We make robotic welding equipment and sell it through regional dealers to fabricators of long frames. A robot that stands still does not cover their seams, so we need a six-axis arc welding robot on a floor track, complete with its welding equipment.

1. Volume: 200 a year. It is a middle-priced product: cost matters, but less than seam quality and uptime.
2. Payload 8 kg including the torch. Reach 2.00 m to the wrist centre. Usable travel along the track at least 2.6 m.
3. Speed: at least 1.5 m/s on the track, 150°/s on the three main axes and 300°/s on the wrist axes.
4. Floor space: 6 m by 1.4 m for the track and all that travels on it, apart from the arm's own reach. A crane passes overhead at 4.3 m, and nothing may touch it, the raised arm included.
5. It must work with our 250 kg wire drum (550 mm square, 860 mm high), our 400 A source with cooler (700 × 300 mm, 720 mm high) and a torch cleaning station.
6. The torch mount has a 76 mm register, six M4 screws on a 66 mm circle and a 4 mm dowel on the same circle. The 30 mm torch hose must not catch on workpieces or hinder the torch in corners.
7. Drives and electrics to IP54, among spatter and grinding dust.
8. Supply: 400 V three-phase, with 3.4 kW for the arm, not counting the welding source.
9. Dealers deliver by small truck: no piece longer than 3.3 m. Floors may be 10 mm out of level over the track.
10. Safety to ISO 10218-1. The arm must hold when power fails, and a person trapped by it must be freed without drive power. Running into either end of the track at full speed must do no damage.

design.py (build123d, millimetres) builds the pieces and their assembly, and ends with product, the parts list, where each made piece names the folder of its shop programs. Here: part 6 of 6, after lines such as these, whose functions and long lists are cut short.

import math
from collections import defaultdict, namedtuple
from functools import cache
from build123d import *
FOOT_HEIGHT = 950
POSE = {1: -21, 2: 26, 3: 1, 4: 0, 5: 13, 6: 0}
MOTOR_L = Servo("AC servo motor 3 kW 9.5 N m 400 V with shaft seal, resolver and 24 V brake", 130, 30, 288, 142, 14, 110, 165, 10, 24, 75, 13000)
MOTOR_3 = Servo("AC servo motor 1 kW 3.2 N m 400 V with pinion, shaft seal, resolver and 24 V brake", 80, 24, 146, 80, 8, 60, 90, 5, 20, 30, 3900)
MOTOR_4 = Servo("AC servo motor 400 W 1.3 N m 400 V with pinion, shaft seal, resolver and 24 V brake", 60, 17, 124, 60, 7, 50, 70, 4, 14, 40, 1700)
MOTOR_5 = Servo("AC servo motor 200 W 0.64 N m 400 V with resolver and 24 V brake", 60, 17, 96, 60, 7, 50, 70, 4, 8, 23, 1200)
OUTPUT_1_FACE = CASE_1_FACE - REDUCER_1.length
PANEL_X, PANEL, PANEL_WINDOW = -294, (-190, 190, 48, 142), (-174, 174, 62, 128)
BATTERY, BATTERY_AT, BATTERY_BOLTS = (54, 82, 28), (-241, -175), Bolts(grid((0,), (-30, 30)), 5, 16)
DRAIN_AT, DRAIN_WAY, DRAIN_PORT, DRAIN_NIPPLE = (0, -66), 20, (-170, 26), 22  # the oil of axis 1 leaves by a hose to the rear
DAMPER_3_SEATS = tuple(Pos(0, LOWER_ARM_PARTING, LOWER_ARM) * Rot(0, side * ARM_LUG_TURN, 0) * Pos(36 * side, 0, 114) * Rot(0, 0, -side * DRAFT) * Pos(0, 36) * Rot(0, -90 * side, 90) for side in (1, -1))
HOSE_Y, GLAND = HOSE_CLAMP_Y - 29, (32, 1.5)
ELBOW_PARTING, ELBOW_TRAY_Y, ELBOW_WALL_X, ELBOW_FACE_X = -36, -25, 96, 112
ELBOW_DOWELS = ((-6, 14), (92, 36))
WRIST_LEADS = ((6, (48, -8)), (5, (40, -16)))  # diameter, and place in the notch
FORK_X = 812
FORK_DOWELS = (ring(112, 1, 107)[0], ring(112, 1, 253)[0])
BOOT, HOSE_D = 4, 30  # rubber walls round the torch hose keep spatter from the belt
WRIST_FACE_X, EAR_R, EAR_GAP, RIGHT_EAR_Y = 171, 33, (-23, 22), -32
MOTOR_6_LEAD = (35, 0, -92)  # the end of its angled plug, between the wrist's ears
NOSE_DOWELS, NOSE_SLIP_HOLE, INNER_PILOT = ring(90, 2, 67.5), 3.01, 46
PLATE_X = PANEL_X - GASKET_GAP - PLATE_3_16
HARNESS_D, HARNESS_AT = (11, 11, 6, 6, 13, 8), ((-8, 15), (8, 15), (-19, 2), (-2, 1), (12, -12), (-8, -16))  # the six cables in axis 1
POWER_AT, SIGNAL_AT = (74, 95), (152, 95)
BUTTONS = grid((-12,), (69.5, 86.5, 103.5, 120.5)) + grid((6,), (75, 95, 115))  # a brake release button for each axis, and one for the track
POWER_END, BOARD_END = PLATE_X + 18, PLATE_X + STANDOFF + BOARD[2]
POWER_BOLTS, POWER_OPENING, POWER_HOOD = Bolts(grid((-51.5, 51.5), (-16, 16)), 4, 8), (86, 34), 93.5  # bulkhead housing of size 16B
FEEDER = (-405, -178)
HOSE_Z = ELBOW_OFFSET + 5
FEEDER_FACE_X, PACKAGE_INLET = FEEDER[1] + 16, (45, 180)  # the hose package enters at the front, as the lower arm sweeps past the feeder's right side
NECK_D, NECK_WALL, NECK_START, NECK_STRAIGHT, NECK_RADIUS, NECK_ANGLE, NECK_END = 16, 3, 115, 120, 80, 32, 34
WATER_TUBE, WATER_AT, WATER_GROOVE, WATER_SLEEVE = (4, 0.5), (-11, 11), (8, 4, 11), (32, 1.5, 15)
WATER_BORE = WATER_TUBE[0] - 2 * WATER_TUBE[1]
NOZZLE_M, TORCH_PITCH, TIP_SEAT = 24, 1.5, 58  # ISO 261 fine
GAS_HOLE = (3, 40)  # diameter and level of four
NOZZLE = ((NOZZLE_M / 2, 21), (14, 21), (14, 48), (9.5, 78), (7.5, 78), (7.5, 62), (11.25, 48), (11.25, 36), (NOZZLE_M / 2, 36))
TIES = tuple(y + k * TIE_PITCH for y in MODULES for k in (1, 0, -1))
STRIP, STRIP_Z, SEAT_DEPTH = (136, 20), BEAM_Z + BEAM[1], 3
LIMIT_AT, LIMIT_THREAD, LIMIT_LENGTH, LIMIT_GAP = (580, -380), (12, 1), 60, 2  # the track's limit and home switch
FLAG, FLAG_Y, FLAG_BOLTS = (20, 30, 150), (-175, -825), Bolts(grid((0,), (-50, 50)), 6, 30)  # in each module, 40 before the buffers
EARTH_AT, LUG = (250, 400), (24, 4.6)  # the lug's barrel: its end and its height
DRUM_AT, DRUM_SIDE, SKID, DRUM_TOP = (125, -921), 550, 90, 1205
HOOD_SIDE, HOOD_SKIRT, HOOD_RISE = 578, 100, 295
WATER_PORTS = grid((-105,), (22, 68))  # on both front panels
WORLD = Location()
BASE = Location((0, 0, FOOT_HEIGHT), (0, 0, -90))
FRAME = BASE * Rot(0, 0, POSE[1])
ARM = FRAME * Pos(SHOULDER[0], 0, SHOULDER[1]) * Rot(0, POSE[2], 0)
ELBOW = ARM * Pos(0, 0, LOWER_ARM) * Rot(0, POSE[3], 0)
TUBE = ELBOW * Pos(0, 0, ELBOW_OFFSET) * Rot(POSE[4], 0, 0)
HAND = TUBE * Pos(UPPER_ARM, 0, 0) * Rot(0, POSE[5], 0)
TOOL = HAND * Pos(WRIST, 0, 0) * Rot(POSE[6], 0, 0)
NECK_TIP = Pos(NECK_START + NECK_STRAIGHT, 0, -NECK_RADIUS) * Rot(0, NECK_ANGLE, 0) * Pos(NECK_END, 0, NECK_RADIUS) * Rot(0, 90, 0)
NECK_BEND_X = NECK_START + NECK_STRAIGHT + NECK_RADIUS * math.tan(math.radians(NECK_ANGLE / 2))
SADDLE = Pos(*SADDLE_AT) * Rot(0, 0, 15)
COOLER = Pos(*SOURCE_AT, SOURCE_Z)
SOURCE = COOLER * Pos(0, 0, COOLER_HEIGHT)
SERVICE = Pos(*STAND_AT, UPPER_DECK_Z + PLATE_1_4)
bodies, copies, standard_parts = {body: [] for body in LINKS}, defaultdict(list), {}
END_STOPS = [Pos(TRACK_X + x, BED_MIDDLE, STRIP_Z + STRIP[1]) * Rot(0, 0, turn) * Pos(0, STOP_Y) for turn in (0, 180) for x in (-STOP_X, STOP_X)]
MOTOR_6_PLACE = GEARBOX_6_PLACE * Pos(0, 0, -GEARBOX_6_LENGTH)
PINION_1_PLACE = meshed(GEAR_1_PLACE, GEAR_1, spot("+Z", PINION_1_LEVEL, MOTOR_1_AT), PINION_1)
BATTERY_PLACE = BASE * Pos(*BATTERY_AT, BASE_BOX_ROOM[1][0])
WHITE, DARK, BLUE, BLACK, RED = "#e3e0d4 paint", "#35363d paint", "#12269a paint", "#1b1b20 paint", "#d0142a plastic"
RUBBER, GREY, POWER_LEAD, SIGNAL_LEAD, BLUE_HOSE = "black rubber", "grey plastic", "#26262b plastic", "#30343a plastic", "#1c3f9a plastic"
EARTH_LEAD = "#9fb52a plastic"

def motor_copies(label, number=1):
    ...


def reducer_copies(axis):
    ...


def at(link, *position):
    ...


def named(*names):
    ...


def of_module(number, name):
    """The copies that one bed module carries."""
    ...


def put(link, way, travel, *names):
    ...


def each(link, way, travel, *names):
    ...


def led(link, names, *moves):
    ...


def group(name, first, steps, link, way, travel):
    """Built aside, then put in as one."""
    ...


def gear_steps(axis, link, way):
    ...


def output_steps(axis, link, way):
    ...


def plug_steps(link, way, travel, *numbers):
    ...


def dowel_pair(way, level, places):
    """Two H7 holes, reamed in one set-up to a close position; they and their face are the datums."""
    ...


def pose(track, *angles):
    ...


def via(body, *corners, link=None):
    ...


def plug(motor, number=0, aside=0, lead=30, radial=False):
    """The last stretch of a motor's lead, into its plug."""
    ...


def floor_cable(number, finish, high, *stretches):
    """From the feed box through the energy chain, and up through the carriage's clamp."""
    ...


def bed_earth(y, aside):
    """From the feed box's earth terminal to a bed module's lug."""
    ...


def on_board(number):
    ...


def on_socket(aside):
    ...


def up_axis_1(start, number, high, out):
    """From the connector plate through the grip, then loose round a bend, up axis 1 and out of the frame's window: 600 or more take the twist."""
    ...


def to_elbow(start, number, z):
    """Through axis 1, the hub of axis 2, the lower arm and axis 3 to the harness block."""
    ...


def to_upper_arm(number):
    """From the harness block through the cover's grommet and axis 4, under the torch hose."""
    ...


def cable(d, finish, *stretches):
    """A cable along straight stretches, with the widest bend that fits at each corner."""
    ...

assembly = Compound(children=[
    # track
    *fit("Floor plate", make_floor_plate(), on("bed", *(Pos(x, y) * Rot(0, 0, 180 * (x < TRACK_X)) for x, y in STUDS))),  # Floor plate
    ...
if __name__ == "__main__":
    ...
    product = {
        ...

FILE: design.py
        # Rails, all fused in the controller's cabinet, and led through the feed box:
        #   drives 3 x 400 V: track, motors 1 and 2 at 6 A (18 peak, 2.5 mm2); motor 3 at 2.4 A (7 peak); motors 4 to 6 at 1 A or less (0.75 and 0.34 mm2).
        #     Each motor has a drive channel of its own, behind two contactors in series which the two-channel stop circuit opens.
        #   brakes 24 V 4 A: from the brake relay through a diode to each brake, on a core of its own in its motor's cable; the stop circuit drops it.
        #     For service, each of the base's seven guarded buttons feeds one brake only: the arm's six, and the track's,
        #     whose core leaves through the power socket and joins the track motor's brake core in the feed box.
        #   signal 24 V 0.3 A: to the measurement board, which excites and reads resolvers 1 to 6, and goes on counting their turns on its 10.8 V battery.
        #     The track's resolver and its limit and home switch go to the cabinet.
        #   service 24 V 1 A and 6 bar: reamer, cutter and tool point gauge.
        #   welding 3 x 400 V 25 A: the source, which gives 400 A, 42 V for the feeder, gas and water through the hose package,
        #     and takes back the torch mount's crash switch. Its control cable brings the fieldbus, and leads that switch on to the stop circuit.
        #     The work return goes on from the feed box to the workpiece.
        #   earth 16 mm2: to a screw of its own on the riser's bare seat, which the base is bolted to, and to one in each bed module; each motor has an earth core.
        "cables": [
            # floor cables, of continuous-flex type, in two lanes of the energy chain
            floor_cable(0, GREY, 560, via("carriage", (367, 655, 560), (367, 655, 730), (355, 490, 970), (300, 369, 1045), (POWER_AT[0] + POWER_HOOD / 2 + 20, 369, 1045))),  # motors and brakes
            floor_cable(1, GREY, 560, via("carriage", (345, 650, 560), (345, 650, 725), (325, 470, 940), (290, 338, 1045), (182, 338, 1045))),  # measurement board
            floor_cable(2, POWER_LEAD, 420, via("carriage", (326, 470, 420), (140, 562, 440)), plug(MOTOR_L, 2, 8, 120)),
            floor_cable(3, SIGNAL_LEAD, 380, via("carriage", (311, 500, 380), (140, 578, 410)), plug(MOTOR_L, 2, -8, 150)),
            floor_cable(4, BLUE_HOSE, 470, via("carriage", (400, 675, 470), (400, 675, 800), (120, 700, 900), (30, 760, 1040), (50, 851, 1040))),  # service station
            floor_cable(5, RUBBER, 400, via("carriage", (440, -200, 420), (585, -290, 640), (680, -280, 960), (640, -387, 1162), (525, -387, 1162))),  # welding mains
            floor_cable(6, BLUE_HOSE, 370, via("carriage", (475, -200, 390), (610, -350, 680), (590, -462, 1162), (525, -462, 1162))),  # shielding gas
            floor_cable(7, RUBBER, 338, via("carriage", (454, -120, 338), (545, -280, 400), (560, -330, 700), (595, -387, 1082), (525, -387, 1082))),  # work return
            floor_cable(8, EARTH_LEAD, 605, via("carriage", (200, 500, 605), (200, 500, 640), *((EARTH_AT[0], y, FOOT_HEIGHT + LUG[1]) for y in (540, 460, EARTH_AT[1] + LUG[0])))),  # protective earth
            floor_cable(9, SIGNAL_LEAD, 440, via("carriage", (490, -200, 440), (555, -310, 600), (562, -462, 900), (565, -462, 1082), (525, -462, 1082))),  # the source's fieldbus, and the crash switch
            floor_cable(10, SIGNAL_LEAD, 356, via("carriage", (585, -100, 356), (*LIMIT_AT, 356), (*LIMIT_AT, STRIP_Z + STRIP[1] + FLAG[1] + LIMIT_GAP + LIMIT_LENGTH))),  # limit switch
            bed_earth(TIES[2], -70), bed_earth(TIES[3], -40),
            cable(5, RUBBER, via("carriage", (-70, 64, 460), (-70, 115, 460), (15, 115, 540), (15, 75, 520), (15, 60, 520), link=SERVICE)),  # tool point gauge
            # harness: power and brakes from the power socket, resolvers from the board
            cable(HARNESS_D[0], POWER_LEAD, up_axis_1(on_socket(20), 0, 305, (150, 305)), via("frame", (-172, 120, 340)), plug(MOTOR_L, 0, 8, 80)),
            cable(HARNESS_D[1], POWER_LEAD, up_axis_1(on_socket(0), 1, 308, (130, 308)), plug(MOTOR_L, 1, 8, 80)),
            cable(HARNESS_D[2], SIGNAL_LEAD, up_axis_1(on_board(1), 2, 312, (125, 312)), via("frame", (-196, 105, 345)), plug(MOTOR_L, 0, -8, 80)),
            cable(HARNESS_D[3], SIGNAL_LEAD, up_axis_1(on_board(2), 3, 320, (115, 320)), plug(MOTOR_L, 1, -8, 90)),
            cable(HARNESS_D[4], RUBBER, to_elbow(on_socket(-20), 4, -16)),  # motors 3 to 6
            cable(HARNESS_D[5], RUBBER, to_elbow(on_board(3), 5, -36)),  # resolvers 3 to 6
            cable(5, SIGNAL_LEAD, via("carriage", (PLATE_X + 14, *SIGNAL_AT), (-235, SIGNAL_AT[0], 118), (-235, *on_board(0)[1:]), on_board(0), link=BASE)),
            *(cable(4.5, SIGNAL_LEAD, via("carriage", (PLATE_X + 22, *place), (-237.4 - 4.6 * k, *place), (-237.4 - 4.6 * k, 72 - 6 * k, 104), (POWER_END, 72 - 6 * k, 104), link=BASE))
              for k, place in enumerate(BUTTONS)),  # two cores each: service 24 V, and that button's brake
            cable(4.5, SIGNAL_LEAD, via("carriage", (0, BATTERY[1] / 2, -20), (0, BATTERY[1] / 2 + 18, -20), (-24, BATTERY[1] / 2 + 18, -24), link=BATTERY_PLACE), via("carriage", (-272, *on_board(4)[1:]), on_board(4), link=BASE)),  # battery, two cores
            cable(8, "clear", via("carriage", (*DRAIN_AT, OUTPUT_1_FACE - DRAIN_NIPPLE), (*DRAIN_AT, DRAIN_PORT[1]), (-160, *DRAIN_PORT), (PANEL_X + DRAIN_NIPPLE, *DRAIN_PORT), link=BASE)),  # oil drain hose
            # from the harness block, one hybrid lead for each motor, its brake and its resolver
            cable(8, POWER_LEAD, via("elbow", (76, 84, -28), (76, 116, -28), (22, 110, 22)), plug(MOTOR_3, radial=True, lead=15)),
            cable(7, POWER_LEAD, via("elbow", (76, 70, -7)), plug(MOTOR_4, lead=67)),
            cable(WRIST_LEADS[0][0], POWER_LEAD, to_upper_arm(0), via("upper arm", (320, 2, 2)), plug(MOTOR_5, lead=30)),
            cable(WRIST_LEADS[1][0], POWER_LEAD, to_upper_arm(1), via("upper arm", (300, 8, -16), (330, 16, 3), (385, 12, 3), (412, -13, 0), (700, -14, -19), (880, -14, -20)),
                  via("wrist", (-8, -18, -14), (18, -19, 0)), via("wrist", MOTOR_6_LEAD, link=HAND * MOTOR_6_PLACE)),
            # welding hoses
            *(cable(9, finish, via("carriage", (350, WATER_PORTS[0][0], 40 + low), (out, WATER_PORTS[0][0], 40 + low), link=COOLER), via("carriage", (out, WATER_PORTS[0][0], 225 + high), (350, WATER_PORTS[0][0], 225 + high), link=SOURCE))
              for finish, out, ((_, low), (_, high)) in ((BLUE_HOSE, 420, WATER_PORTS), (RED, 390, WATER_PORTS[::-1]))),  # water to the hose package, and back
            cable(HOSE_D, RUBBER, via("elbow", (FEEDER[1] + 95, 0, HOSE_Z), (60, 0, HOSE_Z)), via("upper arm", (260, 0, 5), (370, -26, 26), (540, -28, 22), (740, -3, 3), (860, 0, 0)),
                  via("wrist", (0, 0, 0), (100, 0, 0)), via("flange", (0, 0, 0))),  # torch hose
            cable(36, RUBBER, via("carriage", (525, -537, 1082), (680, -520, 1082), (590, -330, 400), (520, -100, 500), (556, 658, 500), (556, 658, 740), (672, 640, 1400), (600, 655, 1720)),
                  via("carriage", (95, 0, 0), (5, 0, 0), (-150, 0, 0), link=SADDLE), via("carriage", (30, 430, 1590)), via("frame", (40, -270, 440)),
                  via("lower arm", (40, HOSE_Y, 170), (42, HOSE_Y, 480), (45, HOSE_Y, 770)),
                  via("elbow", (215, -215, 60), (220, -160, 340), (-80, *PACKAGE_INLET), (FEEDER_FACE_X, *PACKAGE_INLET))),  # hose package
            cable(16, RUBBER, via("carriage", (525, -537, 1162), (600, -537, 1162), (650, -400, 960), (560, -290, 760), (480, -100, 540), (524, 650, 560), (524, 650, 740), (640, 630, 1400), (570, 645, 1700)),
                  via("carriage", (75, 0, -46), (-135, 0, -46), link=SADDLE), via("carriage", (45, 425, 1550)), via("frame", (30, -300, 425)),
                  via("lower arm", (60, HOSE_Y - 40, 150), (78, HOSE_Y, 330), (82, HOSE_Y, 740)),
                  via("elbow", (250, -200, 0), (200, -120, 330), (40, -20, 270), (-100, 130, 150), (-250, 175, -10), (-470, 170, -20), (-560, 95, 105), (FEEDER[0] - 22, 95, 105))),  # feeder control and gas
            cable(12, RUBBER, via("carriage", (*DRUM_AT, DRUM_TOP + HOOD_RISE + 52), (130, -915, 1800), (210, -480, 1910), (366, 200, 1740), (425, 570, 1710)),
                  via("carriage", (0, -44, -60), (0, -44, 80), link=SADDLE), via("carriage", (290, 480, 2460), (140, -20, 2615)),
                  via("elbow", (-520, 30, 145), (FEEDER[0] - 22, 40, 150))),  # wire conduit
            cable(4.4, "steel", via("flange", (0, 0, 0), (NECK_START + NECK_STRAIGHT, 0, 0), (NECK_BEND_X, 0, 0)),
                  via("flange", (0, 0, -NECK_END), (0, 0, TIP_SEAT - 8), link=TOOL * NECK_TIP)),  # the hose's wire liner, up to the contact tip; the gas flows round it
            cable(1.2, "copper", via("flange", (0, 0, TIP_SEAT - 8), (0, 0, TIP_SEAT + 35), link=TOOL * NECK_TIP)),  # welding wire, 15 out of the tip
        ],
        "order": [
            # track
            {"put": named("Floor plate")},
            *each(WORLD, "+Z", 100, "Levelling stud", "Levelling nut"),
            # each bed module is finished in the works with its own rails and racks, and ships so
            *(step for k in (1, 2) for step in group(f"bed module {k}", [f"Bed beam-{2 * k - 1}"], [
                put(WORLD, "-Z", 50, *(f"Cross tie-{3 * k - n}" for n in (0, 1, 2))),
                *each(WORLD, "+Z", 150, f"Bed beam-{2 * k}", f"Splice flange-{2 * k - 1}", f"Splice flange-{2 * k}", f"Rack strip-{k}", f"Rail strip-{k}"),
                *each(WORLD, "+Z", 100, f"Rail-{2 * k - 1}", f"Rail-{2 * k}", f"Rack-{2 * k - 1}", f"Rack-{2 * k}"),
                *(put(WORLD, "+Z", 100, *of_module(k, name)) for name in ("Rail screw", "Rack screw")),
            ], WORLD, "+Z", 200)),
            *each(WORLD, "+Y", 70, "Splice dowel", "Splice bolt"),
            put(WORLD, "-Y", 40, "Splice nut"),
            *each(WORLD, "+Z", 200, "Lock nut", "Cable trough", "Feed box", "Feed box screw", "Trough screw", "Limit flag", "Limit flag screw"),
            put(WORLD, "+Z", 200, "Energy chain", "Chain end"),
            led(WORLD, ["Chain screw"], ("+Y", 30), ("+Z", 200)),
            put(WORLD, "+Z", 50, "Chain driver"),
            put(WORLD, "+Z", 50, "Earth washer"),
            *(put(WORLD, "+Z", 50, f"{name}-2", f"{name}-3") for name in ("Earth lug", "Earth screw")),
            put(WORLD, "+Y", 1800, "Guide block"),
            *(step for k, stop in enumerate(END_STOPS, 1) for step in group(f"end stop {k}", [f"End stop-{k}"], [
                put(stop, "-Z", 20, f"End stop dowel-{2 * k - 1}", f"End stop dowel-{2 * k}"), put(stop, "-Y", 140, f"End buffer-{k}"), put(stop, "+Y", 30, f"Buffer nut-{k}"),
            ], WORLD, "+Z", 130)),
            put(WORLD, "+Z", 130, "End stop screw"),
            # carriage
            *group("carriage weldment", ["Carriage plate"], [
                *each(WORLD, "+Z", 750, "Riser half-1", "Riser half-2", "Cross beam", "Outrigger", "Outrigger sleeve", "Sill", "Jack block", "Source stand", "Lower deck", "Riser top", "Deck cheek", "Upper deck"),
            ], WORLD, "+Z", 200),
            led(WORLD, copies["Block screw"][:12], ("+Z", 45), ("-X", 300)),
            led(WORLD, copies["Block screw"][16:28], ("+Z", 45), ("+X", 300)),
            led(WORLD, copies["Block screw"][12:16] + copies["Block screw"][28:], ("+Z", 90), ("+Y", 450)),
            led(WORLD, ["Chain driver screw"], ("+Z", 70), ("+Y", 700)),
            *(led(WORLD, [name], ("+Z", 120), ("-Y", 420), ("+X", 600)) for name in ("Cable clamp", "Cable clamp screw")),
            *each(WORLD, "+Z", 150, "Earth lug-1", "Earth screw-1", "Foot dowel", "Limit switch"),
            *group("drum holder", ["Drum tray"], [put(WORLD, "+Z", 200, "Drum cheek")], WORLD, "+Z", 150),
            put(WORLD, "+Z", 330, "Tray bolt"),
            put(WORLD, "-Z", 20, "Tray nut"),
            *each(WORLD, "+Z", 800, "Drive plate", "Drive plate washer", "Drive plate screw"),
            *(led(WORLD, [name], ("+X", 55), ("+Z", 800)) for name in ("Jack nut", "Jack screw")),
            put(WORLD, "+Z", 800, "Track gearbox", "Track pinion"),
            put(WORLD, "+Z", 150, "Track gearbox screw"),
            *group("track motor", motor_copies("Large motor", 3), each(WORLD, "-Z", 60, "Track sun", "Sun gear screw-1"), WORLD, "+Z", 700),
            put(WORLD, "+Z", 320, *copies["Large motor screw"][8:]),
            # base and axis 1
            *group("robot foot", ["Turning frame"], [
                *each(FRAME, "-Z", 100, "Window sleeve-3", "Tube seal 1", "Stop pin"), put(FRAME, "-Y", 40, "Window sleeve-1"), put(FRAME, "+Y", 40, "Window sleeve-2"),
                *group("gearing 1", reducer_copies(1), [*output_steps(1, FRAME, "-Z"), *gear_steps(1, FRAME, "+Z")], FRAME, "-Z", 80),
                *each(FRAME, "-Z", 140, "Case screw 1", "Drain nipple"),
                *group("base", ["Base"], [
                    put(BASE, "+Z", 100, "Output dowel 1"),  # each diamond pin is pressed into the bare casting, its ridges along the radius
                    *each(BASE, "+Z", 60, "Stop slider", "Stop housing", "Stop housing screw"), *each(BASE, "-Z", 160, "Stop housing nut", "Battery"),
                    put(BASE, "+Z", 40, "Battery screw"), put(BASE, "-X", 40, "Drain port"),
                ], FRAME, "-Z", 140),
                put(FRAME, "-Z", 140, "Output screw 1"),
                *group("harness holder", ["Grip bracket"], [put(BASE, "-X", 30, "Harness grip")], BASE, "-Z", 120),
                put(BASE, "-Z", 120, "Grip bracket screw"),
                put(BASE, "-X", 150, "Connector gasket"),
                *group("connector panel", ["Connector plate"], [
                    *each(BASE, "-X", 50, "Standoff", "Power socket", "Signal socket", "Power socket screw", "Signal socket screw", "Brake button"),
                    *each(BASE, "+X", 40, "Measurement board", "Board screw"),
                ], BASE, "-X", 160),
                put(BASE, "-X", 40, "Connector plate screw"),
            ], WORLD, "+Z", 100),
            put(BASE, "+Z", 60, "Foot bolt"),
            put(BASE, "-X", 120, "Power plug", "Signal plug"),
            put(BASE, "-X", 200, "Connector guard"),
            put(BASE, "+Z", 20, "Guard screw"),
            put(FRAME, "+Z", 340, "Large motor O-ring-1"),
            *group("motor 1", motor_copies("Large motor", 1), [put(FRAME, "-Z", 70, "Pinion 1"), put(FRAME * PINION_1_PLACE, "+X", 60, "Pinion set screw")], FRAME, "+Z", 400),
            put(FRAME, "+Z", 320, *copies["Large motor screw"][:4]),
            # axis 2 and the lower arm
            *group("gearing 2", reducer_copies(2), [put(FRAME, "+Y", 30, "O-ring 2")], FRAME, "-Y", 100),
            *each(FRAME, "-Y", 90, "Case screw 2"),
            *plug_steps(FRAME, "+Y", 80, 1, 2, 3),
            put(FRAME, "+Y", 80, "Large motor O-ring-2"),
            *group("motor 2", motor_copies("Large motor", 2), each(FRAME, "-Y", 60, "Reducer 2 input", "Sun gear screw-2"), FRAME, "+Y", 180),
            put(FRAME, "+Y", 320, *copies["Large motor screw"][4:8]),
            *group("lower arm", ["Lower arm"], [
                *each(ARM, "+Y", 70, "Output dowel 2", "Output dowel 3"),
                *each(ARM, "+Y", 40, "Damper 2", "Damper 2 screw"),
                *(step for k, seat in enumerate(DAMPER_3_SEATS, 1) for step in each(ARM * seat, "+Z", 60, f"Damper 3-{k}", f"Damper 3 screw-{k}")),
            ], ARM, "-Y", 120),
            put(ARM, "-Y", 120, "Output screw 2"),
            # axis 3
            *group("elbow", ["Elbow housing"], [
                put(ELBOW, "-Y", 50, "Tube seal 3"),
                *group("gearing 3", reducer_copies(3), [*output_steps(3, ELBOW, "-Y"), *gear_steps(3, ELBOW, "+Y")], ELBOW, "-Y", 60),
                *each(ELBOW, "-Y", 80, "Case screw 3"),
                *plug_steps(ELBOW, "+Y", 200, 4, 5),
                put(ELBOW, "+Y", 200, "Motor 3 O-ring"),
                put(ELBOW, "+Y", 200, *motor_copies("Motor 3")),
                put(ELBOW, "+Y", 180, "Motor 3 screw"),
                led(ELBOW, ["Harness block"], ("-X", 5), ("+Y", 130)),
                put(ELBOW, "-X", 40, "Harness block screw"),
                put(ELBOW, "+X", 20, "Gear housing dowel"),
            ], ELBOW, "+Y", 80),
            *each(ARM, "-Y", 100, "Output screw 3", "Arm grommet"),
            # axis 4 and the upper arm
            *group("gear housing", ["Gear housing"], [
                put(ELBOW, "+X", 60, "Tube seal 4"), *plug_steps(ELBOW, "-X", 70, 6, 7), put(ELBOW, "-X", 60, "Motor 4 O-ring"),
                put(ELBOW, "-X", 90, *motor_copies("Motor 4")), put(ELBOW, "-X", 140, "Motor 4 screw"),
            ], ELBOW, "+X", 150),
            *each(ELBOW, "+X", 110, "Gear housing washer", "Gear housing screw", "Chamber screw ring", "Chamber screw", "Gauge post screw"),
            *group("upper arm", ["Upper arm"], [
                put(TUBE, "+X", 20, "Fork dowel"), put(TUBE, "-X", 20, "Output dowel 4"),
                *group("gearing 4", reducer_copies(4), [*output_steps(4, TUBE, "+X"), put(TUBE, "+X", 120, "Hose guide")], TUBE, "-X", 30),
                *each(TUBE, "-X", 130, "Output screw ring", "Output screw 4"),
                *gear_steps(4, TUBE, "-X"),
            ], TUBE, "+X", 70),
            put(TUBE, "+X", 700, "Case screw 4"),
            # wrist
            *each(TUBE, "+X", 200, "Wrist fork", "Fork washer", "Fork screw"),
            *group("wrist", ["Wrist body"], [
                put(HAND, "-Y", 70, "Side bearing outer", "Side bearing inner"),
                put(HAND, "+X", 130, *motor_copies("Motor 6"), "Motor 6 gearbox", "Motor 6 pinion"),
                led(HAND, ["Motor 6 plug"], ("+Y", 20), ("-X", 30), ("+Z", 80)),
                *each(HAND, "+X", 40, "Gearbox 6 screw", "Nose dowel", "Nose plate", "Grease sleeve"),
                *group("flange", ["Flange bearing outer", "Flange bearing inner"], each(HAND, "-X", 40, "Ring gear", "Ring gear screw"), HAND, "+X", 50),
                put(HAND, "+X", 40, "Flange bearing screw"),
                *group("tool flange", ["Tool flange"], [put(HAND, "+X", 20, "Tool dowel")], HAND, "+X", 40),
                put(HAND, "+X", 40, "Tool flange screw"),
            ], HAND, "+X", 120),
            *group("gearing 5", ["Reducer 5 case", "Reducer 5 output", "Reducer 5 input"], [
                put(TUBE, "-Y", 20, "Output dowel 5"), put(TUBE, "+Y", 30, "Wrist pulley"), put(TUBE, "+X", 60, "Pulley set screw-2"),
            ], TUBE, "+Y", 70),
            put(TUBE, "+Y", 50, "Case screw 5"),
            led(HAND, ["Output screw 5"], ("-Y", 25), ("+Z", 120)),
            *each(TUBE, "-Y", 60, "Trunnion", "Trunnion screw"),
            *group("motor 5", ["Motor plate"], [
                put(TUBE, "-Y", 40, *motor_copies("Motor 5")), put(TUBE, "-Y", 110, "Motor 5 screw"), put(TUBE, "+Y", 30, "Motor pulley"), put(TUBE, "+Z", 40, "Pulley set screw-1"),
            ], TUBE, "+Y", 150),
            put(TUBE, "+Y", 50, "Motor plate screw"),
            {"put": ["Belt-1"], "in_place": "threaded"},  # the motor plate is then drawn back and its screws tightened
            # covers
            *each(TUBE, "+Y", 30, "Belt gasket", "Belt cover", "Belt cover screw", "Side gasket", "Side cover", "Side cover screw"),
            put(TUBE, "+X", 40, "Front boot"), put(ELBOW, "-X", 80, "Rear boot"),
            led(ELBOW, ["Cover front gasket"], ("-X", 5), ("+Y", 200)),
            *each(ELBOW, "+Y", 200, "Cover side gasket", "Cover grommet", "Elbow cover"),
            put(ELBOW, "-X", 220, "Elbow cover screw"),
            put(ELBOW, "-Y", 30, "Cover rear screw"),
            *each(ARM, "-Y", 30, "Hub gasket 2", "Hub cover 2", "Hub screw 2", "Cable gland", "Hub gasket 3", "Hub cover 3", "Hub screw 3", "Hose clamp"),
            # welding equipment
            *group("feeder bracket", ["Bracket shelf"], [put(ELBOW, "+X", 300, "Bracket side"), put(ELBOW, "+X", 20, "Bracket foot")], ELBOW, "-X", 240),
            put(ELBOW, "-X", 40, "Bracket screw"),
            put(ELBOW, "+Z", 150, "Feeder body", "Feeder hood"),
            put(ELBOW, "-Z", 140, "Feeder screw"),
            *each(TOOL, "+X", 140, "Torch mount", "Torch mount screw", "Gas O-ring", "Water O-ring"),

            {"group": "brazed neck", "steps": [
                {"put": named("Gas diffuser")},
                put(TOOL * NECK_TIP, "+Z", 90, "Water sleeve"),
                *each(TOOL * NECK_TIP, "-Z", 40, "Torch neck", "Water tube"),
                *each(TOOL, "-X", 50, "Neck nut", "Neck plug", "Neck dowel"),  # the nut is slid away along the neck for brazing
            ]},
            put(TOOL, "+X", 50, "@brazed neck"),
            {"put": ["Neck jacket-1"], "in_place": "wound"},
            *each(TOOL * NECK_TIP, "+Z", 90, "Ceramic sleeve", "Nozzle insulator", "Nozzle seat", "Contact tip", "Gas nozzle"),
            put(WORLD, "+X", 900, "Cooler case", "Source case", "Cooler side", "Source side", "Front panel", "Source handle"),
            put(WORLD, "-Z", 30, "Source screw"),
            led(WORLD, ["Drum skid", "Wire drum", "Wire coil", "Drum loop"], ("+Z", 200), ("+X", 700)),
            {"put": ["Drum strap-1"], "in_place": "tied"},
            {"put": ["Strap ratchet-1"], "along": "Drum strap-1"},
            led(WORLD, ["Drum hood", "Hood window", "Conduit coupling"], ("+Z", 150), ("+X", 700)),
            *group("service stand", ["Stand foot"], each(WORLD, "+Z", 520, "Stand column", "Catch tray", "Stand cap"), WORLD, "+Z", 100),
            *each(WORLD, "+Z", 250, "Stand screw", "Tool point gauge", "Gauge screw"),
            led(WORLD, ["Stand nut"], ("-Z", 130), ("+Y", 400)),
            put(WORLD, "-X", 150, "Torch reamer"),
            put(WORLD, "-X", 200, "Reamer screw"),
            *group("mast", ["Mast socket"], [put(WORLD, "+X", 80, "Socket sleeve"), *each(WORLD, "+Z", 50, "Socket cap", "Mast"), put(WORLD, "-X", 50, "Jib"), put(WORLD, "-Y", 60, "Brace")], WORLD, "+Z", 400),
            *each(WORLD, "+X", 120, "Mast bolt", "Socket screw"),
            led(WORLD, ["Mast nut"], ("-X", 40), ("-Z", 60), ("+Y", 400)),
            put(WORLD, "-Y", 80, "Spring balancer", "Balancer cord"),
            put(WORLD, "-Y", 80, "Balancer bolt"),
            put(WORLD, "+Y", 30, "Balancer nut"),
            led(SADDLE, ["Hose saddle"], ("+Z", 8), ("-Y", 60)),
        ],
        "show": [
            {"move": pose(0, -21, 21, 0, 0, 13, 0), "seconds": 1, "steady": True},
            {"move": pose(-1600, -80, -10, 15, 50, 55, 120), "seconds": 1.6},
            {"move": pose(-1600, -90, 35, 10, 0, 35, 0), "seconds": 1},
            {"move": pose(-700, -90, 35, 10, 0, 35, 0), "seconds": 1.4, "steady": True},
            {"move": pose(0, *POSE.values()), "seconds": 1.2},
        ],
        "tolerances": {
            "Elbow housing": dowel_pair("+X", ELBOW_FACE_X, ELBOW_DOWELS), "Gear housing": dowel_pair("-X", ELBOW_FACE_X, ELBOW_DOWELS),
            "Upper arm": dowel_pair("+X", FORK_X, FORK_DOWELS), "Wrist fork": dowel_pair("-X", FORK_X, FORK_DOWELS),
            "Wrist body": dowel_pair("+X", WRIST_FACE_X, NOSE_DOWELS), "Nose plate": dowel_pair("-Z", 0, NOSE_DOWELS),
        },
        "stands": False,
        "mounted": named("Floor plate"),
        # the arm's 276 kg, and an estimate of 1650 kg for track, carriage, full drum and welding equipment
        "spec": {
            "grams": 1926000, "volts": 400, "watts": 3400,  # the arm's power, without the welding source's
            "ip": 54,  # of gears, belt, motors and electrics; the cable ways of axes 1 to 3 are open
            "flows": [
                {"of": "shielding gas", "bar": 1, "in": at(TOOL, 3, 0, 0), "out": at(TOOL * NECK_TIP, 6, 0, NOZZLE[3][1] - 2), "bore": GAS_HOLE[0]},
                {"of": "water", "bar": 3, "in": at(TOOL, 3, WATER_AT[0], 0), "out": at(TOOL, 3, WATER_AT[1], 0), "bore": WATER_BORE},
            ],
        },
    }
